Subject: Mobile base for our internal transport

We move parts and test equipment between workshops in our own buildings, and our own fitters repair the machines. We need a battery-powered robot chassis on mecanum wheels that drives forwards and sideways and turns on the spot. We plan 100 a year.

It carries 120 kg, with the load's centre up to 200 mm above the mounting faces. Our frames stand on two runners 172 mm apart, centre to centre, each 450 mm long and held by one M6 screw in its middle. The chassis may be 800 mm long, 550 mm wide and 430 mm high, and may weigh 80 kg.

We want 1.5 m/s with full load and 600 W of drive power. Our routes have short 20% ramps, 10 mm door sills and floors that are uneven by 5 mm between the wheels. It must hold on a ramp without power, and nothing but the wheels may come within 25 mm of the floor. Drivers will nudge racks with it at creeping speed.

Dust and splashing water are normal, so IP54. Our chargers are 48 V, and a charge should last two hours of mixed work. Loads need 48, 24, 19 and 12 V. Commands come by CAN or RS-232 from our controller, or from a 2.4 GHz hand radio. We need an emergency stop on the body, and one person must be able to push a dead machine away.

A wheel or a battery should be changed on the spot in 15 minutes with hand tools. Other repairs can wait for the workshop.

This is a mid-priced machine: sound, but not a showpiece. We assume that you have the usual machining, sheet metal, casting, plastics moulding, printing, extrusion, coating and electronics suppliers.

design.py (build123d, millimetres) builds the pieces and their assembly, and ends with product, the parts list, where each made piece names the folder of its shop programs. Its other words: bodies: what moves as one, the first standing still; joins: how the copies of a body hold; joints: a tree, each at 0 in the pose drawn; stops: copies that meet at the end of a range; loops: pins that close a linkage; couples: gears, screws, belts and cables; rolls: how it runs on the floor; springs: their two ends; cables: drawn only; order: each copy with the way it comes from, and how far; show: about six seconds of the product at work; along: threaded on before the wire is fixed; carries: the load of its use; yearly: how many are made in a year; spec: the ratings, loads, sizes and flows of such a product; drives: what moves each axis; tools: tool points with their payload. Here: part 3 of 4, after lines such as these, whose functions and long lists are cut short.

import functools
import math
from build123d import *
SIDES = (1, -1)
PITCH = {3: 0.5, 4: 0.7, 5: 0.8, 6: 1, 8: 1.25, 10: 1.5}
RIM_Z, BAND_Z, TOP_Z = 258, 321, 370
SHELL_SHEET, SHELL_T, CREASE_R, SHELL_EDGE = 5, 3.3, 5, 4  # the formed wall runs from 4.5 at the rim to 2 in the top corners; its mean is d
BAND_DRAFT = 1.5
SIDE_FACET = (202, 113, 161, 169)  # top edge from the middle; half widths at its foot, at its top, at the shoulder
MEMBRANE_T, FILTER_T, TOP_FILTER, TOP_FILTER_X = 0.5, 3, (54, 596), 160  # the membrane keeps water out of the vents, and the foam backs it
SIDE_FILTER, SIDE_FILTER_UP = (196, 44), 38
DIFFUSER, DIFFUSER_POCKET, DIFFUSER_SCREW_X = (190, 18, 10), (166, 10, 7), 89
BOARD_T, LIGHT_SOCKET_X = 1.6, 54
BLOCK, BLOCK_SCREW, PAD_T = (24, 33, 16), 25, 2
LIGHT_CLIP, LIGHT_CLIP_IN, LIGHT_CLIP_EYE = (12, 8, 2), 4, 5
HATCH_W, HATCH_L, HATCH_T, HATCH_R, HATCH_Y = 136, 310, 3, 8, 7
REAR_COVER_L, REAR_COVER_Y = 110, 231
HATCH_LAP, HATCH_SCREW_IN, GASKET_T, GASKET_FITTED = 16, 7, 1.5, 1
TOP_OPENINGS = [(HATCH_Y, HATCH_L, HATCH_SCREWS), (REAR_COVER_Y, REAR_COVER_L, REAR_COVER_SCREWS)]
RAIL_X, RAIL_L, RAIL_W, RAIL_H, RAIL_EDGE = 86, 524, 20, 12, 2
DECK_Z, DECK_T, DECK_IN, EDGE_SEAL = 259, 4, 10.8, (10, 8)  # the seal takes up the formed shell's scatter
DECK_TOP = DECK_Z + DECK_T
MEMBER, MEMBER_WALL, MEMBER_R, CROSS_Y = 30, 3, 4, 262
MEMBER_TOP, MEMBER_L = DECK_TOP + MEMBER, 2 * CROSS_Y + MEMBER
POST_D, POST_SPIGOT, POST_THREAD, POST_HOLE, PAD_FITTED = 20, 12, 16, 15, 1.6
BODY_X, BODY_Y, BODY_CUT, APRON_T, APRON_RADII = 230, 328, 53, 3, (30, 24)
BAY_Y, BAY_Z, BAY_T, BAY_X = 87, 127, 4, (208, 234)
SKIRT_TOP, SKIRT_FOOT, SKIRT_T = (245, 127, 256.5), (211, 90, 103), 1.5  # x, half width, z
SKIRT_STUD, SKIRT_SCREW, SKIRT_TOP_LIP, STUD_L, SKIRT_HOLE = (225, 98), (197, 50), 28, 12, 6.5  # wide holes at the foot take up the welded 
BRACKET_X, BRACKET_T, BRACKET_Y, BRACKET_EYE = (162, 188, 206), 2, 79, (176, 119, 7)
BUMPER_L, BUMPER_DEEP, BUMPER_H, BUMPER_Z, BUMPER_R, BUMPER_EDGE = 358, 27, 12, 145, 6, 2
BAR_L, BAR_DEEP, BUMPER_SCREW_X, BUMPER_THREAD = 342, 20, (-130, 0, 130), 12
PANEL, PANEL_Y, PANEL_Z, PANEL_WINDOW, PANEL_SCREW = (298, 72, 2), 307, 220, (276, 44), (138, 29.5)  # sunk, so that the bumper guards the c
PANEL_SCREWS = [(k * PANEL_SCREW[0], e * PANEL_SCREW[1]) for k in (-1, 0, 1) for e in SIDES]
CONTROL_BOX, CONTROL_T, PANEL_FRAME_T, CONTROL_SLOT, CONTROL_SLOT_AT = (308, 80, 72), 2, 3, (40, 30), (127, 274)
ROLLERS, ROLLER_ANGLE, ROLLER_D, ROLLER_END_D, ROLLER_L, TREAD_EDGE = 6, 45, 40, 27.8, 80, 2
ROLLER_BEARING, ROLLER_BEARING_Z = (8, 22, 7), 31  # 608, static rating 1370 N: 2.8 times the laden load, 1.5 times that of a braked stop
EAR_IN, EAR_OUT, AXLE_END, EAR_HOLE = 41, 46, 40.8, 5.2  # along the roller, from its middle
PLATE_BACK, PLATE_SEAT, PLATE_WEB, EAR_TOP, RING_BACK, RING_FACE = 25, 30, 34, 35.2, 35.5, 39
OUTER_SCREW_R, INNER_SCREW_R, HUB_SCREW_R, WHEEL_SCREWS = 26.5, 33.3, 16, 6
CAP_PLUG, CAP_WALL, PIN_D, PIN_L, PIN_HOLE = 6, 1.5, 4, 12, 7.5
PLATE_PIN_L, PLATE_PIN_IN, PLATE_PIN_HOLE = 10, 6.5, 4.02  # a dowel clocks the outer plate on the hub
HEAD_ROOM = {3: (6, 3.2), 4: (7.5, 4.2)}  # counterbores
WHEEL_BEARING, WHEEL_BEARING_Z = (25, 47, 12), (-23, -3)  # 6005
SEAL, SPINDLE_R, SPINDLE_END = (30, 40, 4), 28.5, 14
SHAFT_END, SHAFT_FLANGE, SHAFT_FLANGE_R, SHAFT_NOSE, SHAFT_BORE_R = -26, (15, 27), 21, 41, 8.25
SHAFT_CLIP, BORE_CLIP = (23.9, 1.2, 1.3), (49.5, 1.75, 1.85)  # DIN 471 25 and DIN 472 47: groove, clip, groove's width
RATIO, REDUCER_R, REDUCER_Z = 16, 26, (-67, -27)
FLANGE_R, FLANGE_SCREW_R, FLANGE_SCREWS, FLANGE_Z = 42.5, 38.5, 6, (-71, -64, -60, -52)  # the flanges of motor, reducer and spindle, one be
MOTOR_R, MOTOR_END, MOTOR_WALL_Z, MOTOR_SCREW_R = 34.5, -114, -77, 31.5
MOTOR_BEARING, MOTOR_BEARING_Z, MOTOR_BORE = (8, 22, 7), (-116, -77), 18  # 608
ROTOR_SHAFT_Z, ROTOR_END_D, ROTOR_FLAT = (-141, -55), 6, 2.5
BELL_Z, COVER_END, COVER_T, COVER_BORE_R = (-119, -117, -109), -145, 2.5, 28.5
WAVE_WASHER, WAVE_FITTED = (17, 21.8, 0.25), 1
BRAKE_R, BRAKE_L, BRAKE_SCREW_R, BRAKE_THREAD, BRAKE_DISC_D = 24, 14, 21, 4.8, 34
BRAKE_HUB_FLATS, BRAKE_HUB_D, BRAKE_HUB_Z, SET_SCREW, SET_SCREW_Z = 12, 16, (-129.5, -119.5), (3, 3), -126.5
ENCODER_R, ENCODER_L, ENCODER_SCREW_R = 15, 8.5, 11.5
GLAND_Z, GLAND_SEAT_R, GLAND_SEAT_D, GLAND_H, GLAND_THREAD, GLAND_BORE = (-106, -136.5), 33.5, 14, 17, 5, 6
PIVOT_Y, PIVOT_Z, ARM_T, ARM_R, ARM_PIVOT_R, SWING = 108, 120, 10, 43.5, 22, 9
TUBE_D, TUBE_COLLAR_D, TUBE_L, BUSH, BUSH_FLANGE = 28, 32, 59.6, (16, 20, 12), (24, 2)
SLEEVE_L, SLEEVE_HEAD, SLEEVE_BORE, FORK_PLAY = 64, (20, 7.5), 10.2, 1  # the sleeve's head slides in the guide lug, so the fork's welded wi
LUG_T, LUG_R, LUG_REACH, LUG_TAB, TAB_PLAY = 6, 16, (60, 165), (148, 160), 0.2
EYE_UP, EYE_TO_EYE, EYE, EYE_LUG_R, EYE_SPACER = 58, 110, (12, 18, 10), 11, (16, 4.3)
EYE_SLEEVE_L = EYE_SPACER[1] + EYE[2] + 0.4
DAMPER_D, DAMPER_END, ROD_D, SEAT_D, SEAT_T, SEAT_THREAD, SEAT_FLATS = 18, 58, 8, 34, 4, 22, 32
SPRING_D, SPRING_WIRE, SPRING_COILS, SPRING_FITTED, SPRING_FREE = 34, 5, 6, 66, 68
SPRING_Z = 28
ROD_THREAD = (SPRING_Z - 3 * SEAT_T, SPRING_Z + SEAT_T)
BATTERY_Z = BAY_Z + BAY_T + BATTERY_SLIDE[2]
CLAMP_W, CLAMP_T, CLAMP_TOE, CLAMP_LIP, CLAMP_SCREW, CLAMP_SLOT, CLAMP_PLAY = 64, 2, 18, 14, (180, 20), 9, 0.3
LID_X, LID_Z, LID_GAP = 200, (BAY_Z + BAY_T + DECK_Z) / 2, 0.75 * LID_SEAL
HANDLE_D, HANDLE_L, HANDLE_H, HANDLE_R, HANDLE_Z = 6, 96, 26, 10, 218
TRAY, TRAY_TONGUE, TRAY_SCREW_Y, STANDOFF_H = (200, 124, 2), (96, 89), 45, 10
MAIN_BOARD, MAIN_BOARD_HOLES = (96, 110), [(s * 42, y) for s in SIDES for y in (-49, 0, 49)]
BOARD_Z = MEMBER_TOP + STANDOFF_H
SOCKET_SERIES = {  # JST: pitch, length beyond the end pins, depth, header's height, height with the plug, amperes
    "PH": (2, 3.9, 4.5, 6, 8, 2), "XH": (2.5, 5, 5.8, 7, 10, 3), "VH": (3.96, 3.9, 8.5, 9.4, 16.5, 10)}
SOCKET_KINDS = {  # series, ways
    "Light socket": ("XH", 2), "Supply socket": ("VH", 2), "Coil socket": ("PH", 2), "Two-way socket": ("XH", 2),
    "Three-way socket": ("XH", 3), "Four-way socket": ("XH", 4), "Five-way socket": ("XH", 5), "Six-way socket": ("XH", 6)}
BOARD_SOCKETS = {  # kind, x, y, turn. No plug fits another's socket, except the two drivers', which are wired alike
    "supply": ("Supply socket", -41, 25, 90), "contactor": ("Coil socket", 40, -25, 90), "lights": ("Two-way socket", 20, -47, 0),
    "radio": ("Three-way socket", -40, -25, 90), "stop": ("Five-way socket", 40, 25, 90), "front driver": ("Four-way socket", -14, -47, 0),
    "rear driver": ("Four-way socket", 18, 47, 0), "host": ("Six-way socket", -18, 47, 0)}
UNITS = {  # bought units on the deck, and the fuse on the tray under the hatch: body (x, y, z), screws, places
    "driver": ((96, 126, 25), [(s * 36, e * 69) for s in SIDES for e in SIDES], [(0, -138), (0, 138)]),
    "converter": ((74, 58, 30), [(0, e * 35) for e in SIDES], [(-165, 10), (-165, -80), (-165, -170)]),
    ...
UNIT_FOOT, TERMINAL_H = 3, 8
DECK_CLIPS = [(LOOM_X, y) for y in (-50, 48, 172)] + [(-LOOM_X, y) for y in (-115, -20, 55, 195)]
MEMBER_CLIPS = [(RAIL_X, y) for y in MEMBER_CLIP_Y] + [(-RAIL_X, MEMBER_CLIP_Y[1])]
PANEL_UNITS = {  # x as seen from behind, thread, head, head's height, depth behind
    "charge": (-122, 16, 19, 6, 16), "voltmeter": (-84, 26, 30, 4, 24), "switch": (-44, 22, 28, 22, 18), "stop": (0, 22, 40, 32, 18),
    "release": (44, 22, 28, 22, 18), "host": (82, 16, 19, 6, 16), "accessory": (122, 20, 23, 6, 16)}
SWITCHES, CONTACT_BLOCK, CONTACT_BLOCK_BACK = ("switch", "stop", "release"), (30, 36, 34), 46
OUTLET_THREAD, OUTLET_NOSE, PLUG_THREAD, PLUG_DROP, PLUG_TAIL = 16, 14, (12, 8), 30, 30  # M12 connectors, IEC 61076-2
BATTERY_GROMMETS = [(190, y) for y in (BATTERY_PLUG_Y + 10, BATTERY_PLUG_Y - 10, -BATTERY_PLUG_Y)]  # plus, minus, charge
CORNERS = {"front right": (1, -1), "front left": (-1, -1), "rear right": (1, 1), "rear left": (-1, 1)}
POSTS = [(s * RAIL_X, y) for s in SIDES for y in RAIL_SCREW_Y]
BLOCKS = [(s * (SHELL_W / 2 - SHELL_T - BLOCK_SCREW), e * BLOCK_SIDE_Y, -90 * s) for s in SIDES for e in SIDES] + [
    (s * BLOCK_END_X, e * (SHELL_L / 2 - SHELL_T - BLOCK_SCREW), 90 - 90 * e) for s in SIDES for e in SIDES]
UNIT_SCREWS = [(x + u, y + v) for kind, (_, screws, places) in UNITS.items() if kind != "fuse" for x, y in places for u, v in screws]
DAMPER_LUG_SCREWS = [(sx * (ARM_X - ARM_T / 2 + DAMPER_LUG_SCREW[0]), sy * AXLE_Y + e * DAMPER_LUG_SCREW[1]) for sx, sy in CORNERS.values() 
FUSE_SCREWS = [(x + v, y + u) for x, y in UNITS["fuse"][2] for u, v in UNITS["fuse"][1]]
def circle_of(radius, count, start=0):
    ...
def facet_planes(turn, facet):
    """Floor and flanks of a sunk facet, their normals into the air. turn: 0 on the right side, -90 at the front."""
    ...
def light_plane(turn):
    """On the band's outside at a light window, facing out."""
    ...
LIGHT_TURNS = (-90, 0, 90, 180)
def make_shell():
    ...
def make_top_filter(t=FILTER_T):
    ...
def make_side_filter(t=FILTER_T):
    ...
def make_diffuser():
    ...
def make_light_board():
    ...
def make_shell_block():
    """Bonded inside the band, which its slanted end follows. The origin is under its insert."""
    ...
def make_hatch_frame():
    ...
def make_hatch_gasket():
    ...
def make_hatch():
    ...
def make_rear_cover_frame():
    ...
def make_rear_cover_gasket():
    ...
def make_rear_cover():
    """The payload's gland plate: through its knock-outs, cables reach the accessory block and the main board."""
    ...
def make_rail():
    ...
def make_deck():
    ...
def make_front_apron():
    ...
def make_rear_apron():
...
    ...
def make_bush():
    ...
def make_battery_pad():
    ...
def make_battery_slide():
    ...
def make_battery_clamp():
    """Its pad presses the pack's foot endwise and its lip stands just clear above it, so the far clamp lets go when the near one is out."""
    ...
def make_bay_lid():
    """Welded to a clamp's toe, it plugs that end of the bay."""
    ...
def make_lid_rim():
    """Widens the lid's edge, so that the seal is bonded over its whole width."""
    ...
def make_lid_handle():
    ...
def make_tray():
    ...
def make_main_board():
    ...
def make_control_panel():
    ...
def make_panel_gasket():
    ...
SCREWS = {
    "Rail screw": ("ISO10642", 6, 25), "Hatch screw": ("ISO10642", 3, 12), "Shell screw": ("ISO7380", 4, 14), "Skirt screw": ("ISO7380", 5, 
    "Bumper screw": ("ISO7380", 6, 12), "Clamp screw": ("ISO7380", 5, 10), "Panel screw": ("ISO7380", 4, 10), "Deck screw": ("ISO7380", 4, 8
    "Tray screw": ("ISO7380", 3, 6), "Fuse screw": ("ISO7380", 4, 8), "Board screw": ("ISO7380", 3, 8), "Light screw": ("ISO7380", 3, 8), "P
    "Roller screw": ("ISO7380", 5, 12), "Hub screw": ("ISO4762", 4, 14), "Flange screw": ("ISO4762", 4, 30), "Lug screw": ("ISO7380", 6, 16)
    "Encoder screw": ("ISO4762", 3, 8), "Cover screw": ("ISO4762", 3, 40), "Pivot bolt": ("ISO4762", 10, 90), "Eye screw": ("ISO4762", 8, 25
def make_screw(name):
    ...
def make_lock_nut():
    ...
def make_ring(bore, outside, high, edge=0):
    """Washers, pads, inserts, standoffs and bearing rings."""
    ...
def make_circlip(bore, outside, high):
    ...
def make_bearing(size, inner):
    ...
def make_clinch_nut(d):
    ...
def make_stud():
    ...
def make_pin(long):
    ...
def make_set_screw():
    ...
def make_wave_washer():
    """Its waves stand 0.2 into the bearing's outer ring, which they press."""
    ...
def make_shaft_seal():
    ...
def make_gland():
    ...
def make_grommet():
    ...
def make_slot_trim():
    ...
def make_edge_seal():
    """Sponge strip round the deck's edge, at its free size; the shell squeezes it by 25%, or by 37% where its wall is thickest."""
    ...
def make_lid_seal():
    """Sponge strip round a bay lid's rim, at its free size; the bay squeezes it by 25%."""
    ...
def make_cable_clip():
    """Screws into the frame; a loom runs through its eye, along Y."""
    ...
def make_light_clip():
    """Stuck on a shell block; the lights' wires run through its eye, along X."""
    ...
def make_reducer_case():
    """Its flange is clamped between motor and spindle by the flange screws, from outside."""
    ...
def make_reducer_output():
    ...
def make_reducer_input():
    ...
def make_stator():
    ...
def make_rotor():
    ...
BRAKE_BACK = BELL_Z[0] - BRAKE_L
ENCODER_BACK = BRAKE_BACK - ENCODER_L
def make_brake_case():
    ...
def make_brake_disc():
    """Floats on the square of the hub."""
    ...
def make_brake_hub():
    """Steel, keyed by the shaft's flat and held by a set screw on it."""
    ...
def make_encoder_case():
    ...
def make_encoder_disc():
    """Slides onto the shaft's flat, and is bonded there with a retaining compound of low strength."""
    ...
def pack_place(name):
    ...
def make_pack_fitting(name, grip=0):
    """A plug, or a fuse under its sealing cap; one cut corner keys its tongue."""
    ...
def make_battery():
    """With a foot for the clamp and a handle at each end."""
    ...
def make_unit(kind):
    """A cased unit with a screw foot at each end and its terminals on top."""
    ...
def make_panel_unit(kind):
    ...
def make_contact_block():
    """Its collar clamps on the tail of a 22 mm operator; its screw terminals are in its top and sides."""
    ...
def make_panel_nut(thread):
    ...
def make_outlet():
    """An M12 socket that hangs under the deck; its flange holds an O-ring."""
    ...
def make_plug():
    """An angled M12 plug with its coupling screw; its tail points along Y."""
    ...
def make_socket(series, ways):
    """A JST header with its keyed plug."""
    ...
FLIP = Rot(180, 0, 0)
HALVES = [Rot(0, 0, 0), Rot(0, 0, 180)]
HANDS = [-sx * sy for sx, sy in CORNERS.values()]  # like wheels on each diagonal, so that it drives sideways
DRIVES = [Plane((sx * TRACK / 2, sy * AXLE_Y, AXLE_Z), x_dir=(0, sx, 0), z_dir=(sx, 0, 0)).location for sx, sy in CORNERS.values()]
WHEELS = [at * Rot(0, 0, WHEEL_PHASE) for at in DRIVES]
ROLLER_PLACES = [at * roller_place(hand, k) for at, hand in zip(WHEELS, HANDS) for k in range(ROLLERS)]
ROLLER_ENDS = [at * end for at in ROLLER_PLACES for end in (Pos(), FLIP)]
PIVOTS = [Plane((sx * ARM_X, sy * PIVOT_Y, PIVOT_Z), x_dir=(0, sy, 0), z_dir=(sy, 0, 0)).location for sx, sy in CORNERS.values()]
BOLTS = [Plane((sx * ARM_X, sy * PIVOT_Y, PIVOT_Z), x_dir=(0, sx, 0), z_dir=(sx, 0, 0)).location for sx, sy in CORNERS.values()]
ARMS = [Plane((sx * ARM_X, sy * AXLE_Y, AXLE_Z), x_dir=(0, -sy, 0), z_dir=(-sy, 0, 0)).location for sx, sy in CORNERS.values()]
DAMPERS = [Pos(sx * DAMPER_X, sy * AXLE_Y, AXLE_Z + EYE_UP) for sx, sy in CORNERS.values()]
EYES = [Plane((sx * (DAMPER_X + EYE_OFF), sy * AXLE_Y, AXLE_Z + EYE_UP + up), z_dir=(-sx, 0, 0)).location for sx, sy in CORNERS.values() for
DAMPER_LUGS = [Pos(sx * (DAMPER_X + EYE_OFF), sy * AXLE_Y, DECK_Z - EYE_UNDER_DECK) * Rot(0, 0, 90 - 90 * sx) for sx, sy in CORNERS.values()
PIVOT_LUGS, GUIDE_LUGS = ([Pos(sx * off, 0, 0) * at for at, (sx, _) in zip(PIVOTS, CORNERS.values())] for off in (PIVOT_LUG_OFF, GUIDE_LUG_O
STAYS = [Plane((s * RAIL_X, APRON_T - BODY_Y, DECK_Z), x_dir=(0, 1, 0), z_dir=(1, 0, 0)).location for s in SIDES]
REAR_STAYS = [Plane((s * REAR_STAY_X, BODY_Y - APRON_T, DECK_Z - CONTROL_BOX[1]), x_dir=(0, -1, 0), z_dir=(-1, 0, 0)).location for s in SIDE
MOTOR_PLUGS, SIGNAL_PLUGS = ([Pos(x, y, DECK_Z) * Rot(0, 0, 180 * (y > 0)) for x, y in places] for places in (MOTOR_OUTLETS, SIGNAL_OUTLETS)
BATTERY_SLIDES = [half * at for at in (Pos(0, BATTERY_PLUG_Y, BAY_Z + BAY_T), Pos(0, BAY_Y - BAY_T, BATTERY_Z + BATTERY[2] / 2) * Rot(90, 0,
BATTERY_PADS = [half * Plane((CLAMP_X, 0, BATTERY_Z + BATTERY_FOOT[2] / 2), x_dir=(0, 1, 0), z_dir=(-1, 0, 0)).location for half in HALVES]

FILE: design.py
LIGHTS = [light_plane(turn).location * Rot(-BAND_DRAFT, 0, 0) * Pos(0, 0, -SHELL_T) for turn in LIGHT_TURNS]
LIGHT_BACK = -DIFFUSER[2] - BOARD_T
LIGHT_SOCKETS = [at * Pos(s * LIGHT_SOCKET_X, 0, LIGHT_BACK) * FLIP * Rot(0, 0, 90) for at in LIGHTS for s in SIDES]
SOCKETS = {name: Pos(x, y, BOARD_Z + BOARD_T) * Rot(0, 0, turn) for name, (_, x, y, turn) in BOARD_SOCKETS.items()}
PANEL_AT = Plane((0, PANEL_Y, PANEL_Z), x_dir=(-1, 0, 0), z_dir=(0, 1, 0)).location
SKIRT_SCREWS = [half * Pos(SKIRT_SCREW[0], e * SKIRT_SCREW[1], SKIRT_FOOT[2]) for half in HALVES for e in SIDES]
CLAMP_SCREWS = [half * Pos(CLAMP_SCREW[0], e * CLAMP_SCREW[1], BAY_Z) for half in HALVES for e in SIDES]
LIDS = [half * Plane((LID_X, 0, LID_Z), x_dir=(0, 1, 0), z_dir=(1, 0, 0)).location for half in HALVES]
SKIRT_STUDS = [half * Pos(SKIRT_STUD[0], e * SKIRT_STUD[1], DECK_Z) for half in HALVES for e in SIDES]
BUMPERS = [half * Pos(0, -BODY_Y, BUMPER_Z) for half in HALVES]
BLOCK_PLACES = [Pos(x, y, DECK_TOP + PAD_T) * Rot(0, 0, turn) for x, y, turn in BLOCKS]
LIGHT_CLIPS = [at * Pos(0, -LIGHT_CLIP_IN, BLOCK[2]) for at in BLOCK_PLACES]
CABLE_CLIPS = [Pos(x, y, DECK_TOP) for x, y in DECK_CLIPS] + [Pos(x, y, MEMBER_TOP) * Rot(0, 0, 90) for x, y in MEMBER_CLIPS]
UNDER_TOP = TOP_Z - SHELL_T
UNDER_FACET = facet_planes(0, SIDE_FACET)[0].location * Pos(0, SIDE_FILTER_UP, -SHELL_T)


def unit_place(kind, k=0):
    x, y = UNITS[kind][2][k]
    if kind == "fuse":
        return Pos(x, y, MEMBER_TOP + TRAY[2]) * Rot(0, 0, 90)
    return Pos(x, y, DECK_TOP) * Rot(0, 0, 180 if kind == "driver" and y > 0 else 0)


def on_panel(kind, z=PANEL[2]):
    return PANEL_AT * Pos(PANEL_UNITS[kind][0], 0, GASKET_FITTED + z)


def round_about(places, spots, z, turn=Pos()):
    return [at * Pos(x, y, z) * turn for at in places for x, y in spots]


def sockets_of(kind):
    return [SOCKETS[name] for name, (other, *_) in BOARD_SOCKETS.items() if other == kind]


if __name__ == "__main__":
    screw = {name: make_screw(name) for name in SCREWS}
    unit = {kind: make_unit(kind) for kind in UNITS}
    socket = {kind: make_socket(*size) for kind, size in SOCKET_KINDS.items()}
    panel_nut = {thread: make_panel_nut(thread) for thread in (16, 20, 22, 26)}

    def each(places, piece, offset=Pos()):
        return [at * offset * piece for at in places]

    def handed(hand):
        return [at for at, h in zip(WHEELS, HANDS) if h == hand]

    assembly = Compound(children=[
        Pos(0, 0, DECK_Z) * make_deck(),  # Deck-1
        Pos(0, 0, 0) * make_front_apron(),  # Front apron-1
        Rot(0, 0, 180) * make_rear_apron(),  # Rear apron-1
        Pos(0, 0, 0) * make_battery_bay(),  # Battery bay-1
        Plane((0, BODY_Y - APRON_T - CONTROL_BOX[2], DECK_Z), x_dir=(-1, 0, 0), z_dir=(0, 1, 0)).location * make_control_box(),  # Control box-1
        *each(HALVES, make_skirt_bracket()),  # Skirt bracket
        *each(HALVES, make_long_member(), Pos(RAIL_X, 0, DECK_TOP + MEMBER / 2)),  # Long member
        *each(HALVES, make_cross_member(), Pos(0, -CROSS_Y, DECK_TOP + MEMBER / 2) * Rot(0, 0, 90)),  # Cross member
        *each(round_about([Pos()], POSTS, MEMBER_TOP), make_rail_post()),  # Rail post
        *each(PIVOT_LUGS, make_pivot_lug()),  # Pivot lug
        *each(GUIDE_LUGS, make_guide_lug()),  # Guide lug
        *each(DAMPER_LUGS, make_damper_lug()),  # Damper lug
        *each(round_about([Pos()], DAMPER_LUG_SCREWS, DECK_TOP), screw["Lug screw"]),  # Lug screw
        *each(STAYS, make_bumper_stay()),  # Bumper stay
        *each(REAR_STAYS, make_rear_stay()),  # Rear stay
        PANEL_AT * make_panel_frame(),  # Panel frame-1
        *each(SKIRT_SCREWS, make_clinch_nut(5), Pos(0, 0, SKIRT_T + BRACKET_T)),  # Skirt nut
        *each(round_about([PANEL_AT], PANEL_SCREWS, -PANEL_FRAME_T, FLIP), make_clinch_nut(4)),  # Panel clinch nut
        *each(SKIRT_STUDS, make_stud(), Pos(0, 0, DECK_T) * FLIP),  # Skirt stud
        *each(SKIRT_STUDS, make_ring(5, 12, -3)),  # Skirt pad
        *each(round_about([Pos()], BATTERY_GROMMETS, DECK_Z), make_grommet()),  # Grommet
        *each(MOTOR_PLUGS, make_outlet()),  # Motor socket
        *each(SIGNAL_PLUGS, make_outlet()),  # Signal socket
        *each(MOTOR_PLUGS + SIGNAL_PLUGS, panel_nut[OUTLET_THREAD], Pos(0, 0, DECK_T) * FLIP),  # Socket nut
        *each(MOTOR_PLUGS, make_plug()),  # Motor plug
        *each(SIGNAL_PLUGS, make_plug()),  # Signal plug
        *each([Pos(s * CONTROL_SLOT_AT[0], CONTROL_SLOT_AT[1], DECK_Z) for s in SIDES], make_slot_trim()),  # Slot trim
        *each(CABLE_CLIPS, make_cable_clip()),  # Cable clip
        Pos(0, 0, DECK_Z + DECK_T / 2) * make_edge_seal(),  # Edge seal-1
        *each(BUMPERS, make_bumper_bar()),  # Bumper bar
        *each(BUMPERS, make_bumper_facing()),  # Bumper facing
        *each([at * Pos(x, APRON_T, 0) * Rot(-90, 0, 0) for at in BUMPERS for x in BUMPER_SCREW_X], screw["Bumper screw"]),  # Bumper screw
        *each(HALVES, make_skirt(), SKIRT_PLANE.location),  # Skirt
        *each(SKIRT_SCREWS, screw["Skirt screw"], FLIP),  # Skirt screw

        Pos(0, 0, 0) * make_shell(),  # Shell-1
        *each(BLOCK_PLACES, make_shell_block()),  # Shell block
        *each(BLOCK_PLACES, make_ring(4, 5, -8), FLIP),  # Shell insert
        *each(BLOCK_PLACES, make_ring(4.3, 16, -PAD_T)),  # Shell pad
        *each(LIGHT_CLIPS, make_light_clip()),  # Light clip
        *each(BLOCK_PLACES, screw["Shell screw"], Pos(0, 0, -PAD_T - DECK_T) * FLIP),  # Shell screw
        *each(round_about([Pos()], POSTS, UNDER_TOP - PAD_FITTED), make_ring(POST_SPIGOT, POST_D, PAD_T)),  # Post pad
        *each(HALVES, make_top_filter(MEMBRANE_T), Pos(TOP_FILTER_X, 0, UNDER_TOP)),  # Top membrane

        *each(HALVES, make_top_filter(), Pos(TOP_FILTER_X, 0, UNDER_TOP - MEMBRANE_T)),  # Top filter
        *each(HALVES, make_side_filter(MEMBRANE_T), UNDER_FACET),  # Side membrane
        *each(HALVES, make_side_filter(), UNDER_FACET * Pos(0, 0, -MEMBRANE_T)),  # Side filter
        *each(LIGHTS, make_diffuser()),  # Diffuser
        *each(LIGHTS, make_light_board(), Pos(0, 0, LIGHT_BACK)),  # Light board
        *each(LIGHT_SOCKETS, socket["Light socket"]),  # Light socket
        *each(round_about(LIGHTS, circle_of(DIFFUSER_SCREW_X, 2), LIGHT_BACK, FLIP), screw["Light screw"]),  # Light screw
        Pos(0, HATCH_Y, UNDER_TOP - HATCH_T) * make_hatch_frame(),  # Hatch frame-1
        Pos(0, HATCH_Y, TOP_Z) * make_hatch_gasket(),  # Hatch gasket-1
        Pos(0, HATCH_Y, TOP_Z + GASKET_FITTED) * make_hatch(),  # Hatch-1
        Pos(0, REAR_COVER_Y, UNDER_TOP - HATCH_T) * make_rear_cover_frame(),  # Rear cover frame-1
        Pos(0, REAR_COVER_Y, TOP_Z) * make_rear_cover_gasket(),  # Rear cover gasket-1
        Pos(0, REAR_COVER_Y, TOP_Z + GASKET_FITTED) * make_rear_cover(),  # Rear cover-1
        *each([Pos(u, y + v, TOP_Z + GASKET_FITTED + HATCH_T) for y, _, screws in TOP_OPENINGS for u, v in screws], screw["Hatch screw"]),  # Hatch screw
        *each(HALVES, make_rail(), Pos(RAIL_X, 0, TOP_Z)),  # Rail
        *each(round_about([Pos()], POSTS, TOP_Z + RAIL_H), screw["Rail screw"]),  # Rail screw

        *each(ARMS, make_arm_plate()),  # Arm plate
        *each(BOLTS, make_pivot_tube()),  # Pivot tube
        *each([at * end for at in BOLTS for end in (Pos(), FLIP)], make_bush(), Pos(0, 0, TUBE_L / 2)),  # Pivot bush
        *each(BOLTS, make_pivot_sleeve()),  # Pivot sleeve
        *each(BOLTS, screw["Pivot bolt"], Pos(0, 0, SLEEVE_L / 2 + SLEEVE_HEAD[1])),  # Pivot bolt
        *each(BOLTS, make_lock_nut(), FLIP * Pos(0, 0, SLEEVE_L / 2 + LUG_T)),  # Pivot nut
        *each(DAMPERS, make_damper_body()),  # Damper body
        *each(DAMPERS, make_damper_rod()),  # Damper rod
        *each(DAMPERS, make_bump_stop()),  # Bump stop
        *each(DAMPERS, make_spring(), Pos(0, 0, SPRING_Z)),  # Spring
        *each([at * Pos(0, 0, SPRING_Z - k * SEAT_T) for at in DAMPERS for k in range(2)], make_spring_seat()),  # Spring seat
        *each(EYES, make_eye_sleeve()),  # Eye sleeve
        *each(EYES, make_ring(8.4, 16, 1.6), Pos(0, 0, EYE_SLEEVE_L)),  # Eye washer
        *each(EYES, screw["Eye screw"], Pos(0, 0, EYE_SLEEVE_L + 1.6)),  # Eye screw

        *each(DRIVES, make_spindle_housing()),  # Spindle housing
        *each(DRIVES, make_shaft_seal(), Pos(0, 0, SPINDLE_END - SEAL[2])),  # Shaft seal
        *each([at * Pos(0, 0, z) for at in DRIVES for z in WHEEL_BEARING_Z], make_bearing(WHEEL_BEARING, True)),  # Wheel bearing inner
        *each([at * Pos(0, 0, z) for at in DRIVES for z in WHEEL_BEARING_Z], make_bearing(WHEEL_BEARING, False)),  # Wheel bearing outer
        *each(DRIVES, make_inner_spacer()),  # Inner spacer
        *each(DRIVES, make_outer_spacer()),  # Outer spacer
        *each(DRIVES, make_circlip(41, BORE_CLIP[0], BORE_CLIP[1]), Pos(0, 0, WHEEL_BEARING_Z[0])),  # Bore circlip
        *each(DRIVES, make_circlip(SHAFT_CLIP[0], 30, SHAFT_CLIP[1]), Pos(0, 0, WHEEL_BEARING_Z[0])),  # Shaft circlip
        *each(WHEELS, make_wheel_shaft()),  # Wheel shaft
        *each(WHEELS, make_pin(PIN_L), Pos(HUB_SCREW_R, 0, SHAFT_FLANGE[1] - PIN_L / 2)),  # Drive pin
        *each(WHEELS, make_hub_cap(), Pos(0, 0, SHAFT_NOSE)),  # Hub cap
        *each(DRIVES, make_reducer_case()),  # Reducer case
        *each(WHEELS, make_reducer_output()),  # Reducer output
        *each(DRIVES, make_reducer_input()),  # Reducer input
        *each(DRIVES, make_motor_housing()),  # Motor housing
        *each(round_about(DRIVES, circle_of(FLANGE_SCREW_R, FLANGE_SCREWS), FLANGE_Z[0], FLIP), screw["Flange screw"]),  # Flange screw
        *each(DRIVES, make_stator()),  # Stator
        *each(DRIVES, make_rotor()),  # Rotor
        *each(DRIVES, make_rotor_shaft()),  # Rotor shaft
        *each([at * Pos(0, 0, z) for at in DRIVES for z in MOTOR_BEARING_Z], make_bearing(MOTOR_BEARING, True)),  # Motor bearing inner
        *each([at * Pos(0, 0, z) for at in DRIVES for z in MOTOR_BEARING_Z], make_bearing(MOTOR_BEARING, False)),  # Motor bearing outer
        *each(DRIVES, make_end_bell()),  # End bell
        *each(DRIVES, make_wave_washer(), Pos(0, 0, MOTOR_BEARING_Z[0] - WAVE_FITTED)),  # Wave washer
        *each(DRIVES, make_brake_case()),  # Brake case
        *each(DRIVES, make_brake_disc()),  # Brake disc
        *each(DRIVES, make_brake_hub()),  # Brake hub
        *each(DRIVES, make_set_screw(), Pos(ROTOR_FLAT + SET_SCREW[1], 0, SET_SCREW_Z) * Rot(0, 90, 0)),  # Brake set screw
        *each(round_about(DRIVES, circle_of(BRAKE_SCREW_R, 3, 30), BRAKE_BACK, FLIP), screw["Brake screw"]),  # Brake screw
        *each(DRIVES, make_encoder_case()),  # Encoder case
        *each(DRIVES, make_encoder_disc()),  # Encoder disc
        *each(round_about(DRIVES, circle_of(ENCODER_SCREW_R, 2), ENCODER_BACK + 4.5, FLIP), screw["Encoder screw"]),  # Encoder screw
        *each(DRIVES, make_motor_cover()),  # Motor cover
        *each(round_about(DRIVES, circle_of(MOTOR_SCREW_R, 4, 45), COVER_END, FLIP), screw["Cover screw"]),  # Cover screw
        *each([at * Pos(0, GLAND_SEAT_R, z) * Rot(-90, 0, 0) for at in DRIVES for z in GLAND_Z], make_gland()),  # Gland

        *each(WHEELS, make_wheel_hub()),  # Wheel hub
        *each(handed(1), make_outer_plate_right()),  # Outer plate right
        *each(handed(-1), make_outer_plate_left()),  # Outer plate left
        *each(handed(1), make_inner_plate_right(), FLIP),  # Inner plate right
        *each(handed(-1), make_inner_plate_left(), FLIP),  # Inner plate left
        *each([place for at in WHEELS for side, r in ((at, OUTER_SCREW_R), (at * FLIP, INNER_SCREW_R))
               for place in round_about([side], circle_of(r, WHEEL_SCREWS), PLATE_WEB)], screw["Plate screw"]),  # Plate screw
        *each([at * side * Pos(0, r, PLATE_SEAT - PLATE_PIN_IN) for at in WHEELS for side, r in ((Pos(), OUTER_SCREW_R), (FLIP, INNER_SCREW_R))], make_pin(PLATE_PIN_L)),  # Plate pin
        *each(round_about(WHEELS, circle_of(HUB_SCREW_R, WHEEL_SCREWS, 30), RING_FACE - HEAD_ROOM[4][1]), screw["Hub screw"]),  # Hub screw
        *each(ROLLER_PLACES, make_roller_core()),  # Roller core
        *each(ROLLER_PLACES, make_roller_tyre()),  # Roller tyre
        *each(ROLLER_ENDS, make_bearing(ROLLER_BEARING, True), Pos(0, 0, ROLLER_BEARING_Z)),  # Roller bearing inner
        *each(ROLLER_ENDS, make_bearing(ROLLER_BEARING, False), Pos(0, 0, ROLLER_BEARING_Z)),  # Roller bearing outer
        *each(ROLLER_ENDS, make_roller_spacer()),  # Roller spacer
        *each(ROLLER_PLACES, make_roller_axle()),  # Roller axle
        *each(ROLLER_ENDS, screw["Roller screw"], Pos(0, 0, EAR_OUT)),  # Roller screw

        *each(BATTERY_PADS, make_battery_pad()),  # Battery pad
        *each(BATTERY_SLIDES, make_battery_slide()),  # Battery slide
        Pos(0, 0, BATTERY_Z) * make_battery(),  # Battery-1
        Pos(0, 0, BATTERY_Z) * pack_place("Battery plug") * make_pack_fitting("Battery plug"),  # Battery plug-1
        Pos(0, 0, BATTERY_Z) * pack_place("Charge plug") * make_pack_fitting("Charge plug"),  # Charge plug-1
        Pos(0, 0, BATTERY_Z) * pack_place("Pack fuse") * make_pack_fitting("Pack fuse"),  # Pack fuse-1
        Pos(0, 0, BATTERY_Z) * pack_place("Charge fuse") * make_pack_fitting("Charge fuse"),  # Charge fuse-1
        *each(HALVES, make_battery_clamp()),  # Battery clamp
        *each(LIDS, make_bay_lid()),  # Bay lid
        *each(LIDS, make_lid_rim(), Pos(0, 0, CLAMP_T)),  # Lid rim
        *each(LIDS, make_lid_handle(), Pos(0, HANDLE_Z - LID_Z, CLAMP_T)),  # Lid handle
        *each(LIDS, make_lid_seal()),  # Lid seal
        *each(CLAMP_SCREWS, make_clinch_nut(5), Pos(0, 0, BAY_T + CLAMP_T)),  # Clamp nut
        *each(CLAMP_SCREWS, make_ring(5, 16, PAD_T), Pos(0, 0, -(PAD_T + PAD_FITTED) / 2)),  # Clamp washer
        *each(CLAMP_SCREWS, screw["Clamp screw"], Pos(0, 0, -PAD_FITTED) * FLIP),  # Clamp screw
        *each([unit_place("driver", k) for k in range(2)], unit["driver"]),  # Motor driver
        unit_place("converter", 0) * unit["converter"],  # Converter 24 V-1
        unit_place("converter", 1) * unit["converter"],  # Converter 19 V-1
        unit_place("converter", 2) * unit["converter"],  # Converter 12 V-1
        unit_place("contactor", 0) * unit["contactor"],  # Contactor-1
        unit_place("contactor", 1) * unit["contactor"],  # Main contactor-1
        unit_place("relay") * unit["relay"],  # Safety relay-1
        unit_place("diode") * unit["diode"],  # Charge diode-1
        unit_place("release") * unit["release"],  # Release battery-1
        unit_place("block", 0) * unit["block"],  # Power block-1
        unit_place("block", 1) * unit["block"],  # Accessory block-1
        unit_place("fuse") * unit["fuse"],  # Fuse-1
        unit_place("receiver") * unit["receiver"],  # Radio receiver-1
        *each(round_about([Pos()], UNIT_SCREWS, DECK_TOP + UNIT_FOOT), screw["Deck screw"]),  # Deck screw
        Pos(0, 0, MEMBER_TOP) * make_tray(),  # Tray-1
        *each(round_about(HALVES, [(RAIL_X, e * TRAY_SCREW_Y) for e in SIDES], MEMBER_TOP + TRAY[2]), screw["Tray screw"]),  # Tray screw
        *each(round_about([Pos()], FUSE_SCREWS, MEMBER_TOP, FLIP), make_clinch_nut(4)),  # Tray nut
        *each(round_about([Pos()], FUSE_SCREWS, MEMBER_TOP + TRAY[2] + UNIT_FOOT), screw["Fuse screw"]),  # Fuse screw
        *each(round_about([Pos()], MAIN_BOARD_HOLES, MEMBER_TOP), make_ring(3, 4.2, STANDOFF_H)),  # Standoff
        Pos(0, 0, BOARD_Z) * make_main_board(),  # Main board-1
        *each(round_about([Pos()], MAIN_BOARD_HOLES, BOARD_Z + BOARD_T), screw["Board screw"]),  # Board screw
        *each(sockets_of("Supply socket"), socket["Supply socket"]),  # Supply socket
        *each(sockets_of("Coil socket"), socket["Coil socket"]),  # Coil socket
        *each(sockets_of("Two-way socket"), socket["Two-way socket"]),  # Two-way socket
        *each(sockets_of("Three-way socket"), socket["Three-way socket"]),  # Three-way socket
        *each(sockets_of("Four-way socket"), socket["Four-way socket"]),  # Four-way socket
        *each(sockets_of("Five-way socket"), socket["Five-way socket"]),  # Five-way socket
        *each(sockets_of("Six-way socket"), socket["Six-way socket"]),  # Six-way socket
        PANEL_AT * make_panel_gasket(),  # Panel gasket-1
        PANEL_AT * Pos(0, 0, GASKET_FITTED) * make_control_panel(),  # Control panel-1
        *each(round_about([PANEL_AT], PANEL_SCREWS, GASKET_FITTED + PANEL[2]), screw["Panel screw"]),  # Panel screw
        on_panel("stop") * make_panel_unit("stop"),  # Stop button-1
        on_panel("switch") * make_panel_unit("switch"),  # Main switch-1
        on_panel("release") * make_panel_unit("release"),  # Release switch-1
        *each([on_panel(kind) for kind in SWITCHES], make_contact_block()),  # Contact block
        on_panel("voltmeter") * make_panel_unit("voltmeter"),  # Voltmeter-1
        on_panel("charge") * make_panel_unit("charge"),  # Charge socket-1
        on_panel("host") * make_panel_unit("host"),  # Host socket-1
        on_panel("accessory") * make_panel_unit("accessory"),  # Accessory socket-1
        *each([on_panel(kind, 0) for kind in SWITCHES], panel_nut[22]),  # Ring nut M22
        on_panel("voltmeter", 0) * panel_nut[26],  # Ring nut M26-1
        *each([on_panel(kind, 0) for kind in ("charge", "host")], panel_nut[16]),  # Ring nut M16
        on_panel("accessory", 0) * panel_nut[20],  # Ring nut M20-1
    ])


# The product: pieces

STEEL, ALLOY, TURNING_STEEL = "mild steel S235", "aluminium 6061-T6", "free-cutting steel 11SMnPb30"
BLACK, WHITE, SILVER = "#252527 paint", "white paint", "aluminium"
MADE = [
    (STEEL, BLACK, ["Deck", "Front apron", "Rear apron", "Battery bay", "Control box", "Skirt bracket", "Long member", "Cross member", "Rail post",
                    "Pivot lug", "Guide lug", "Bumper stay", "Rear stay", "Panel frame", "Arm plate", "Pivot tube"]),
    (STEEL, "black paint", ["Bumper bar"]), (STEEL, WHITE, ["Skirt"]),
    (STEEL, "zinc steel", ["Hatch frame", "Rear cover frame", "Damper lug", "Battery clamp", "Bay lid", "Lid rim", "Lid handle"]),
    ("ABS", WHITE, ["Shell"]), ("ABS", "white plastic", ["Shell block"]),
    ("acrylic", "#19e6f0 plastic", ["Diffuser"]),
    ("foam", "black foam", ["Top filter", "Side filter", "Hatch gasket", "Rear cover gasket", "Panel gasket", "Battery pad"]),
    ("rubber EPDM", "black rubber", ["Bumper facing"]), ("TPU", "black rubber", ["Roller tyre"]),
    ("aluminium 5052-H32", WHITE, ["Hatch", "Rear cover"]), ("aluminium 5052-H32", SILVER, ["Tray"]), ("aluminium 5052-H32", BLACK, ["Control panel"]),
    (ALLOY, SILVER, ["Rail", "Wheel hub", "Hub cap", "Outer plate right", "Outer plate left", "Inner plate right", "Inner plate left", "Spring seat"]),
    (ALLOY, "black anodised aluminium", ["Motor housing", "End bell", "Motor cover"]), (TURNING_STEEL, "black zinc steel", ["Spindle housing"]),
    ("steel C45", "steel", ["Rotor shaft"]), ("steel C45", "zinc steel", ["Wheel shaft", "Eye sleeve"]),
    ("stainless steel 303", "stainless steel", ["Roller axle", "Roller spacer", "Pivot sleeve"]),
    (TURNING_STEEL, "steel", ["Inner spacer", "Outer spacer"]), (TURNING_STEEL, "zinc steel", ["Roller core"]),
    ("spring steel", "black paint", ["Spring"]), ("FR4", "green", ["Main board", "Light board"])]
pieces = {name: {"folder": name.lower().replace(" ", "_"), "material": material, "finish": finish} for material, finish, names in MADE for name in names}


def thread(male, d, start, end, pitch=None):
    return {"male": male, "d": d, "pitch": pitch or PITCH[d], "from": list(start), "to": list(end)}


def bought(name, material, finish, grams=None, **more):
    return {"bought": name, "material": material, "finish": finish, **({"grams": grams} if grams else {}), **more}


REDUCER = "planetary reducer 52 mm with an 85 mm flange, two stages, 16:1, 15 N m rated, 30 peak"
MOTOR = "frameless brushless motor 50 x 18, 48 V 150 W, 0.10 N m/A, 0.6 ohm, 0.48 N m at 3000 rpm, 0.36 N m at 4000 rpm, 1.4 N m peak"
BRAKE = "spring-applied brake 48 x 14, 24 V 7 W, 0.6 N m"
ENCODER = "hollow-shaft encoder 5 V, 4096 lines, with U, V and W commutation tracks"
DAMPER = f"miniature oil damper, {EYE_TO_EYE} mm between eyes, with bump stop"
pieces |= {name: {"bought": f"{standard} M{d}x{long}", "finish": "stainless steel"} for name, (standard, d, long) in SCREWS.items()}
# Screws go in with medium threadlocker, which also seals those through the deck. It cracks acrylic and ABS, so those of the lights,
# the shell and its two covers have a nylon patch instead. Neither is drawn
pieces["Hatch screw"]["finish"] = WHITE
pieces |= {f"{name} bearing {part}": {"bought": f"BEARING {number}"} for name, number in (("Roller", 608), ("Motor", 608), ("Wheel", 6005)) for part in ("inner", "outer")}
pieces |= {f"Ring nut M{d}": bought(f"panel nut M{d}x1", "brass C360", "nickel", threads=[thread(False, d, (0, 0, 0), (0, 0, -3), 1)]) for d in (16, 20, 22, 26)}
pieces |= {name: bought(f"JST {series} header with plug, {ways} ways, {SOCKET_SERIES[series][5]} A", "PA6", "white plastic", 1) for name, (series, ways) in SOCKET_KINDS.items()}
PANEL_PIECES = {
    "stop": ("Stop button", "emergency stop button 22 mm, 40 mm head, turn to release, IP65", "red plastic", 45),
    "switch": ("Main switch", "rotary switch 22 mm, two positions, IP65", "black plastic", 30),
    "release": ("Release switch", "rotary switch 22 mm, springs back to off when let go, IP65", "yellow plastic", 30),
    "voltmeter": ("Voltmeter", "round panel voltmeter 8 to 80 V, IP65", "black plastic", 20),
    "charge": ("Charge socket", "panel socket 16 mm, 3 pins, 60 V 10 A, IP67 unmated", "nickel", 15),
    "host": ("Host socket", "panel socket 16 mm, 6 pins, CAN and RS-232, IP67 unmated", "nickel", 15),
    "accessory": ("Accessory socket", "panel socket 20 mm, 8 pins, 60 V 10 A, IP67 unmated", "nickel", 25)}
pieces |= {name: bought(what, "PA6", finish, grams, threads=[thread(True, PANEL_UNITS[kind][1], (0, 0, -1), (0, 0, 1 - PANEL_UNITS[kind][4]), 1)])
           for kind, (name, what, finish, grams) in PANEL_PIECES.items()}
for use, coding in (("Motor", "L-coded, 4 pins, 63 V 16 A"), ("Signal", "A-coded, 12 pins, 30 V 1.5 A")):
    mating = (0, 0, -OUTLET_NOSE), (0, 0, PLUG_THREAD[1] - OUTLET_NOSE)
    pieces[f"{use} socket"] = bought(f"M12 panel socket, {coding}, IP67", "brass C360", "nickel", 20,
                                     threads=[thread(True, OUTLET_THREAD, (0, 0, 0), (0, 0, DECK_T + 5), 1.5), thread(False, PLUG_THREAD[0], *mating, 1)])
    pieces[f"{use} plug"] = bought(f"angled M12 plug, {coding}, IP67", "PA6", "black plastic", 15, threads=[thread(True, PLUG_THREAD[0], *mating, 1)])
pieces |= {f"Converter {v} V": bought(f"DC-DC converter 48 V to {v} V, 120 W, potted", "aluminium A380", "aluminium", 280) for v in (24, 19, 12)}
pieces |= {
    "Pivot nut": {"bought": "ISO7040 M10"}, "Eye washer": {"bought": "ISO7089 M8"},
    "Skirt nut": {"bought": "CLINCH M5"}, "Clamp nut": {"bought": "CLINCH M5"}, "Panel clinch nut": {"bought": "CLINCH M4"}, "Tray nut": {"bought": "CLINCH M4"},
    "Drive pin": {"bought": f"ISO2338 {PIN_D}x{PIN_L}"}, "Plate pin": {"bought": f"ISO2338 {PIN_D}x{PLATE_PIN_L}"},
    "Brake set screw": {"bought": "ISO4026 M{}x{}".format(*SET_SCREW)},
    "Wave washer": bought("wave washer for a 608 bearing, 17 x 21.8 x 0.25", "spring steel", "blackened steel", flexible=True),
    "Socket nut": bought("panel nut M16x1.5", "brass C360", "nickel", threads=[thread(False, OUTLET_THREAD, (0, 0, 0), (0, 0, -3), 1.5)]),
    "Skirt stud": {"bought": f"STUD M5x{STUD_L}"}, "Standoff": {"bought": "STANDOFF M3x10"}, "Shell insert": {"bought": "INSERT M4x8"},
    "Shell pad": bought("rubber washer 4.3 x 16 x 2", "rubber EPDM", "black rubber"), "Post pad": bought("rubber washer 12 x 20 x 2", "rubber EPDM", "black rubber"),
    "Grommet": bought("cable grommet 5 x 11 x 4", "rubber EPDM", "black rubber"), "Slot trim": bought("edge grommet strip for 4 mm sheet", "rubber EPDM", "black rubber"),
    "Edge seal": bought("self-adhesive EPDM sponge strip 10 x 8", "foam", "black foam"), "Lid seal": bought("self-adhesive EPDM sponge strip 6 x 6", "foam", "black foam"),
    **dict.fromkeys(("Top membrane", "Side membrane"), bought("self-adhesive ePTFE vent membrane on polyester, 0.5 thick, IP67, from the roll", "PET", "black plastic", flexible=True)),
    "Battery slide": bought("self-adhesive PET-P slide strip 24 x 3", "PET", "white plastic"),
    "Cable clip": bought("stand-off cable clip, 24 mm eye, with an M4 stud", "PA6", "black plastic", threads=[thread(True, 4, (0, 0, 0), (0, 0, -DECK_T))]),
    "Light clip": bought("self-adhesive cable clip, 5 mm eye", "PA6", "white plastic"),
    "Contact block": bought("clamp-on block of two contacts for 22 mm operators, 24 V DC 3 A, 60 V DC 1 A", "PA6", "grey plastic", 25),
    "Clamp washer": bought("sealing washer 5 x 16 x 2", "rubber EPDM", "black rubber"),  # the rubber is bonded to a steel back
    "Skirt pad": bought("rubber washer 5 x 12 x 3", "rubber EPDM", "black rubber"),
    "Pivot bush": bought("flanged sintered bronze bush 16 x 20 x 12, ISO 2795", "sintered bronze", "bronze"),
    "Damper body": bought(DAMPER, ALLOY, "black anodised aluminium", 70),
    "Damper rod": bought(DAMPER, "steel C45", "chrome", 55, threads=[thread(True, SEAT_THREAD, (0, 0, ROD_THREAD[0]), (0, 0, ROD_THREAD[1]), 1)]),
    "Bump stop": bought(DAMPER, "rubber NBR", "black rubber", 2),
    "Shaft seal": bought("shaft seal 30 x 40 x 4", "rubber NBR", "black rubber"),
    "Bore circlip": bought("circlip DIN 472 47", "spring steel", "blackened steel", flexible=True), "Shaft circlip": bought("circlip DIN 471 25", "spring steel", "blackened steel", flexible=True),
    "Gland": bought("cable gland M10x1, IP68", "brass C360", "nickel", threads=[thread(True, 10, (0, 0, 0), (0, 0, -GLAND_THREAD), 1)]),
    "Reducer case": bought(REDUCER, "steel C45", "blackened steel", 410),
    "Reducer output": bought(REDUCER, "steel C45", "steel", 170), "Reducer input": bought(REDUCER, "steel C45", "steel", 20),
    "Stator": bought(MOTOR, "electrical steel M270-35A", "copper", 190), "Rotor": bought(MOTOR, "steel C45", "nickel", 70),
    "Brake case": bought(BRAKE, "steel C45", "zinc steel", 140, threads=[thread(False, 3, (x, y, BRAKE_BACK), (x, y, BRAKE_BACK + 6)) for x, y in circle_of(ENCODER_SCREW_R, 2)]),
    "Brake disc": bought(BRAKE, "bakelite", "brown plastic", 5),
    "Brake hub": bought("square brake hub, 12 across flats, 6 mm bore with a flat", "steel C45", "blackened steel",
                        threads=[thread(False, SET_SCREW[0], (BRAKE_HUB_FLATS / 2, 0, SET_SCREW_Z), (ROTOR_FLAT, 0, SET_SCREW_Z))]),
    "Encoder case": bought(ENCODER, "PBT-GF30", "black plastic", 10), "Encoder disc": bought(ENCODER, "PBT-GF30", "grey plastic", 2),
    "Battery": bought("lithium battery pack 48 V 15 Ah with protection board and thermistor, IP65", "ABS", "#1f4f8f plastic", 8000),
    "Battery plug": bought("keyed battery plug, 2 poles, 60 V 50 A", "PC", "grey plastic", 40), "Charge plug": bought("keyed battery plug, 2 poles, 60 V 15 A", "PA6", "yellow plastic", 8),
    "Pack fuse": bought("blade fuse 58 V 50 A under a sealing cap", "PA6", "red plastic", 10), "Charge fuse": bought("blade fuse 58 V 10 A under a sealing cap", "PA6", "red plastic", 4),
    "Motor driver": bought("dual servo driver 48 V, 2 x 15 A, CAN, with brake outputs and a 24 V input that forces them on", ALLOY, "black anodised aluminium", 430),
    "Main contactor": bought("DC contactor 60 V 60 A, coil 48 V 4 W with its own 1 A fuse", "PBT-GF30", "grey plastic", 220),
    "Safety relay": bought("safety relay 24 V 2.5 W, two channels, one instant contact and one that opens 1.5 s later, 3 A", "PA6", "yellow plastic", 190),
    "Charge diode": bought("blocking diode module 60 V 10 A, potted, with an interlock contact", "aluminium A380", "aluminium", 60),
    "Release battery": bought("backup battery 24 V 0.4 Ah, lithium iron phosphate, with charger, protection board, thermistor and 2 A fuse", "ABS", "#1f4f8f plastic", 190),
    "Contactor": bought("DC contactor 60 V 60 A with precharge, coil 24 V 4 W", "PBT-GF30", "grey plastic", 220),
    "Power block": bought("distribution block, two poles, 60 V 63 A", "PA6", "grey plastic", 130),
    "Accessory block": bought("terminal block with self-resetting fuses, 60 V, 8 ways of 10 A, feed of 40 A for 6 mm2", "PA6", "grey plastic", 110),
    "Fuse": bought("fuse 58 V 40 A in a bolt-down holder", "PA6", "black plastic", 50),
    "Radio receiver": bought("radio receiver 2.4 GHz, 5 V, S.BUS", "ABS", "black plastic", 15)}
pieces["Spring seat"]["threads"] = [thread(False, SEAT_THREAD, (0, 0, 0), (0, 0, -SEAT_T), 1)]


def copies(name, k=0, per=1):
    """The names of the k-th set of per copies."""
    return [f"{name}-{k * per + n + 1}" for n in range(per)]


def of(k, counts):
    return [copy for name, per in counts.items() for copy in copies(name, k, per)]


def way(at, z=1):
    return [round(v, 6) for v in Plane(at).z_dir * z]


def spot(at, x=0, y=0, z=0):
    return [round(v, 3) for v in (at * Pos(x, y, z)).position]


def put(names, direction=None, travel=40):
    return {"put": [names] if isinstance(names, str) else names, **({"from": direction, "travel": travel} if direction else {})}


def group(name, *steps):
    return {"group": name, "steps": list(steps)}


ABOVE, BELOW = [0, 0, 1], [0, 0, -1]

# The product: joints, joins and order, corner by corner

bodies = {"frame": ["Deck-1"]}
joints, joins, couples, loops, stops, springs, drives, tyres, corner_groups, corner_steps = [], [], [], [], [], [], [], [], [], []

for c, (corner, (sx, sy)) in enumerate(CORNERS.items()):
    n, at, out, inward = c + 1, DRIVES[c], [sx, 0, 0], [-sx, 0, 0]
    arm, wheel, rotor, damper, rod = (f"{corner} {part}" for part in ("arm", "wheel", "rotor", "damper", "damper rod"))
    outer_plate, inner_plate = (f"{side} plate {'right' if HANDS[c] > 0 else 'left'}-{HANDS[:n].count(HANDS[c])}" for side in ("Outer", "Inner"))
    low_eye, top_eye = ([f"{name}-{2 * c + k}" for name in ("Eye sleeve", "Eye washer", "Eye screw")] for k in (1, 2))
    wheel_bearings, motor_bearings = ([[f"{name} bearing {part}-{2 * c + k}" for part in ("inner", "outer")] for k in (1, 2)] for name in ("Wheel", "Motor"))
    bushes, glands, pins, plate_screws = copies("Pivot bush", c, 2), copies("Gland", c, 2), copies("Plate pin", c, 2), copies("Plate screw", c, 2 * WHEEL_SCREWS)
    bodies[arm] = low_eye + of(c, {
        "Arm plate": 1, "Pivot tube": 1, "Pivot bush": 2, "Spindle housing": 1, "Shaft seal": 1, "Wheel bearing outer": 2, "Outer spacer": 1, "Bore circlip": 1,
        "Reducer case": 1, "Motor housing": 1, "Flange screw": FLANGE_SCREWS, "Stator": 1, "Motor bearing outer": 2, "End bell": 1, "Wave washer": 1,
        "Brake case": 1, "Brake screw": 3, "Encoder case": 1, "Encoder screw": 2, "Motor cover": 1, "Cover screw": 4, "Gland": 2})
    bodies[wheel] = [outer_plate, inner_plate] + plate_screws + of(c, {
        "Wheel hub": 1, "Wheel shaft": 1, "Drive pin": 1, "Plate pin": 2, "Hub cap": 1, "Hub screw": WHEEL_SCREWS, "Wheel bearing inner": 2, "Inner spacer": 1, "Shaft circlip": 1, "Reducer output": 1,
        "Roller axle": ROLLERS, "Roller bearing inner": 2 * ROLLERS, "Roller spacer": 2 * ROLLERS, "Roller screw": 2 * ROLLERS})
    bodies[rotor] = of(c, {"Rotor shaft": 1, "Rotor": 1, "Motor bearing inner": 2, "Reducer input": 1, "Brake disc": 1, "Brake hub": 1, "Brake set screw": 1, "Encoder disc": 1})
    bodies[damper] = of(c, {"Damper body": 1})
    bodies[rod] = of(c, {"Damper rod": 1, "Bump stop": 1, "Spring seat": 2})
    joints += [
        {"name": arm, "type": "hinge", "on": "frame", "moves": arm, "at": spot(PIVOTS[c]), "axis": [sy, 0, 0], "range": [0, SWING], "holds_by": "load"},
        {"name": wheel, "type": "hinge", "on": arm, "moves": wheel, "at": spot(at), "axis": [1, 0, 0]},
        {"name": rotor, "type": "hinge", "on": arm, "moves": rotor, "at": spot(at, z=MOTOR_WALL_Z), "axis": [1, 0, 0]},
        {"name": damper, "type": "hinge", "on": "frame", "moves": damper, "at": spot(DAMPERS[c], z=EYE_TO_EYE), "axis": [-sy, 0, 0], "range": [0, round(DAMPER_SWING, 2)]},
        {"name": rod, "type": "slide", "on": damper, "moves": rod, "at": spot(DAMPERS[c], z=DAMPER_END), "axis": [0, 0, 1], "range": [0, round(STROKE, 2)]}]
    loops.append({"between": [rod, arm], "at": spot(DAMPERS[c]), "axis": [1, 0, 0]})
    stops += [{"joint": arm, "at": 0, "between": [f"Damper rod-{n}", f"Damper body-{n}"]}, {"joint": arm, "at": SWING, "between": [f"Bump stop-{n}", f"Damper body-{n}"]}]
    springs.append({"copy": f"Spring-{n}", "from": [rod, spot(DAMPERS[c], z=SPRING_Z)], "to": [damper, spot(DAMPERS[c], z=SPRING_Z + SPRING_FITTED)]})
    couples.append({"follows": rotor, "drive": wheel, "ratio": RATIO, "between": [f"Reducer input-{n}", f"Reducer output-{n}"], "unit": True})
    # The motor's 0.48 and 1.4 N m through the reducer at 94%. Rated torque holds to 1.5 m/s; at 2.0 m/s it gives 5.4 N m on 44 V
    # Each brake holds 9.6 N m at the wheel, 1.4 times what a 20% slope asks lengthwise, laden; at 45° to the slope it asks 9.8, so stronger ones are needed
    drives.append({"joint": wheel, "by": [f"Stator-{n}", f"Rotor-{n}"], "rated": 7.2, "peak": 21, "speed": 1500, "brake": True})
    tyres.append([wheel, *copies("Roller tyre", c, ROLLERS)])
    # The flanges of spindle, motor, end bell and cover are screwed down on liquid gasket, which is not listed
    joins += [[f"Arm plate-{n}", f"Pivot tube-{n}", "weld"], *[[bush, f"Pivot tube-{n}", "press"] for bush in bushes],
              [f"Shaft seal-{n}", f"Spindle housing-{n}", "press"], [f"Hub cap-{n}", f"Wheel shaft-{n}", "press"], [f"Drive pin-{n}", f"Wheel shaft-{n}", "press"],
              [f"Stator-{n}", f"Motor housing-{n}", "glue"], [f"Rotor-{n}", f"Rotor shaft-{n}", "glue"],
              *[[inner, f"Wheel shaft-{n}", "press"] for inner, _ in wheel_bearings], *[[outer, f"Spindle housing-{n}", "press"] for _, outer in wheel_bearings],
              *[[inner, f"Rotor shaft-{n}", "press"] for inner, _ in motor_bearings],
              [motor_bearings[1][1], f"Motor housing-{n}", "press"],
              [f"Encoder disc-{n}", f"Rotor shaft-{n}", "glue"], *[[pin, f"Wheel hub-{n}", "press"] for pin in pins],
              *[[f"{name} lug-{n}", "Battery bay-1", "weld"] for name in ("Pivot", "Guide")]]
    roller_steps, inner_ends = [], []
    for k in range(ROLLERS):
        r, name = c * ROLLERS + k, f"{corner} roller {k + 1}"
        place, core, tyre = ROLLER_PLACES[r], f"Roller core-{r + 1}", f"Roller tyre-{r + 1}"
        inner, outer, spacer, ends = (copies(part, r, 2) for part in ("Roller bearing inner", "Roller bearing outer", "Roller spacer", "Roller screw"))
        bodies[name] = [core, tyre, *outer]
        joints.append({"name": name, "type": "hinge", "on": wheel, "moves": name, "at": spot(place), "axis": way(place)})
        joins += [[tyre, core, "overmould"], *[[bearing, core, "press"] for bearing in outer], *[[end, f"Roller axle-{r + 1}", "press"] for end in spacer]]
        corner_groups.append(group(
            name, put(core), put(tyre, way(place), 90), put([inner[0], outer[0]], way(place), 15), put(f"Roller axle-{r + 1}", way(place, -1), 90),
            put([inner[1], outer[1]], way(place, -1), 15), put(spacer[0], way(place), 10), put(spacer[1], way(place, -1), 10)))
        roller_steps += [put("@" + name, [round(v, 6) for v in Plane(place).x_dir], 50), put(ends[0], way(place), 15)]
        inner_ends.append(put(ends[1], way(place, -1), 15))
    corner_groups += [
        # The rollers stand on the outer plate, and the inner plate closes over them
        group(wheel, put(f"Wheel hub-{n}"), put(pins[0], out, 15), put(pins[1], inward, 15), put(outer_plate, out, 20), put(plate_screws[:WHEEL_SCREWS], out, 20),
              *roller_steps, put(inner_plate, inward, 20), *inner_ends, put(plate_screws[WHEEL_SCREWS:], inward, 20)),
        group(rotor, put(f"Rotor shaft-{n}"), put(f"Rotor-{n}", inward, 60), put(motor_bearings[0], inward, 35), put(motor_bearings[1], out, 25)),
        group(f"{corner} end bell", put(f"End bell-{n}"), put(f"Wave washer-{n}", out, 12)),
        group(f"{corner} motor", put(f"Motor housing-{n}"), put(f"Stator-{n}", inward, 40), put("@" + rotor, inward, 60), put(f"@{corner} end bell", inward, 35),
              put(f"Brake hub-{n}", inward, 25), put(f"Brake set screw-{n}", [0, sx, 0], 10),
              put(of(c, {"Brake case": 1, "Brake disc": 1}), inward, 25), put(copies("Brake screw", c, 3), inward, 25),
              put(of(c, {"Encoder case": 1, "Encoder disc": 1}), inward, 15), put(copies("Encoder screw", c, 2), inward, 15),
              put(f"Motor cover-{n}", inward, 30), put(copies("Cover screw", c, 4), inward, 45), put(glands, ABOVE, 15)),
        group(f"{corner} spindle", put(f"Spindle housing-{n}"), put(f"Shaft seal-{n}", out, 10), put(wheel_bearings[1], inward, 75),
              put(of(c, {"Inner spacer": 1, "Outer spacer": 1}), inward, 65), put(wheel_bearings[0], inward, 55), put(f"Bore circlip-{n}", inward, 45),
              put(f"Wheel shaft-{n}", out, 45), put(f"Shaft circlip-{n}", inward, 45), put([f"Hub cap-{n}", f"Drive pin-{n}"], out, 25)),
        group(damper, put(of(c, {"Damper body": 1, "Damper rod": 1, "Bump stop": 1})), put(f"Spring-{n}", BELOW, 100), *[put(seat, BELOW, 45) for seat in copies("Spring seat", c, 2)],
              put([low_eye[0], top_eye[0]], out, 30)),
        *[group(f"{corner} {end} screw", put(eye[2]), put(eye[1], out, 30)) for end, eye in (("top", top_eye), ("low", low_eye))],
        # Arm, damper, damper lug and drive go together at the bench, where a straight driver reaches both eye screws
        group(arm, put(f"Arm plate-{n}"), put(f"Pivot tube-{n}", out, 40), put(bushes[0], out, 15), put(bushes[1], inward, 15),
              put("@" + damper, inward, 40), put(f"@{corner} low screw", inward, 30), put(f"Damper lug-{n}", out, 20), put(f"@{corner} top screw", inward, 30),
              put(f"@{corner} spindle", inward, 100), put(of(c, {"Reducer case": 1, "Reducer output": 1, "Reducer input": 1}), inward, 60),
              put(f"@{corner} motor", inward, 30), put(copies("Flange screw", c, FLANGE_SCREWS), inward, 110))]
    corner_steps += [
        put("@" + arm, BELOW, 200), put(f"Pivot sleeve-{n}", out, 80), put(f"Pivot bolt-{n}", out, 95), put(f"Pivot nut-{n}", inward, 20), put(copies("Lug screw", c, 2), ABOVE, 110),
        put("@" + wheel, out, 90), put(copies("Hub screw", c, WHEEL_SCREWS), out, 20),
        {"put": [f"Motor plug-{n}", f"Signal plug-{n}"], "path": [[0, 0, -10], [0, -70 * sy, 0], [0, 0, -260]]}]
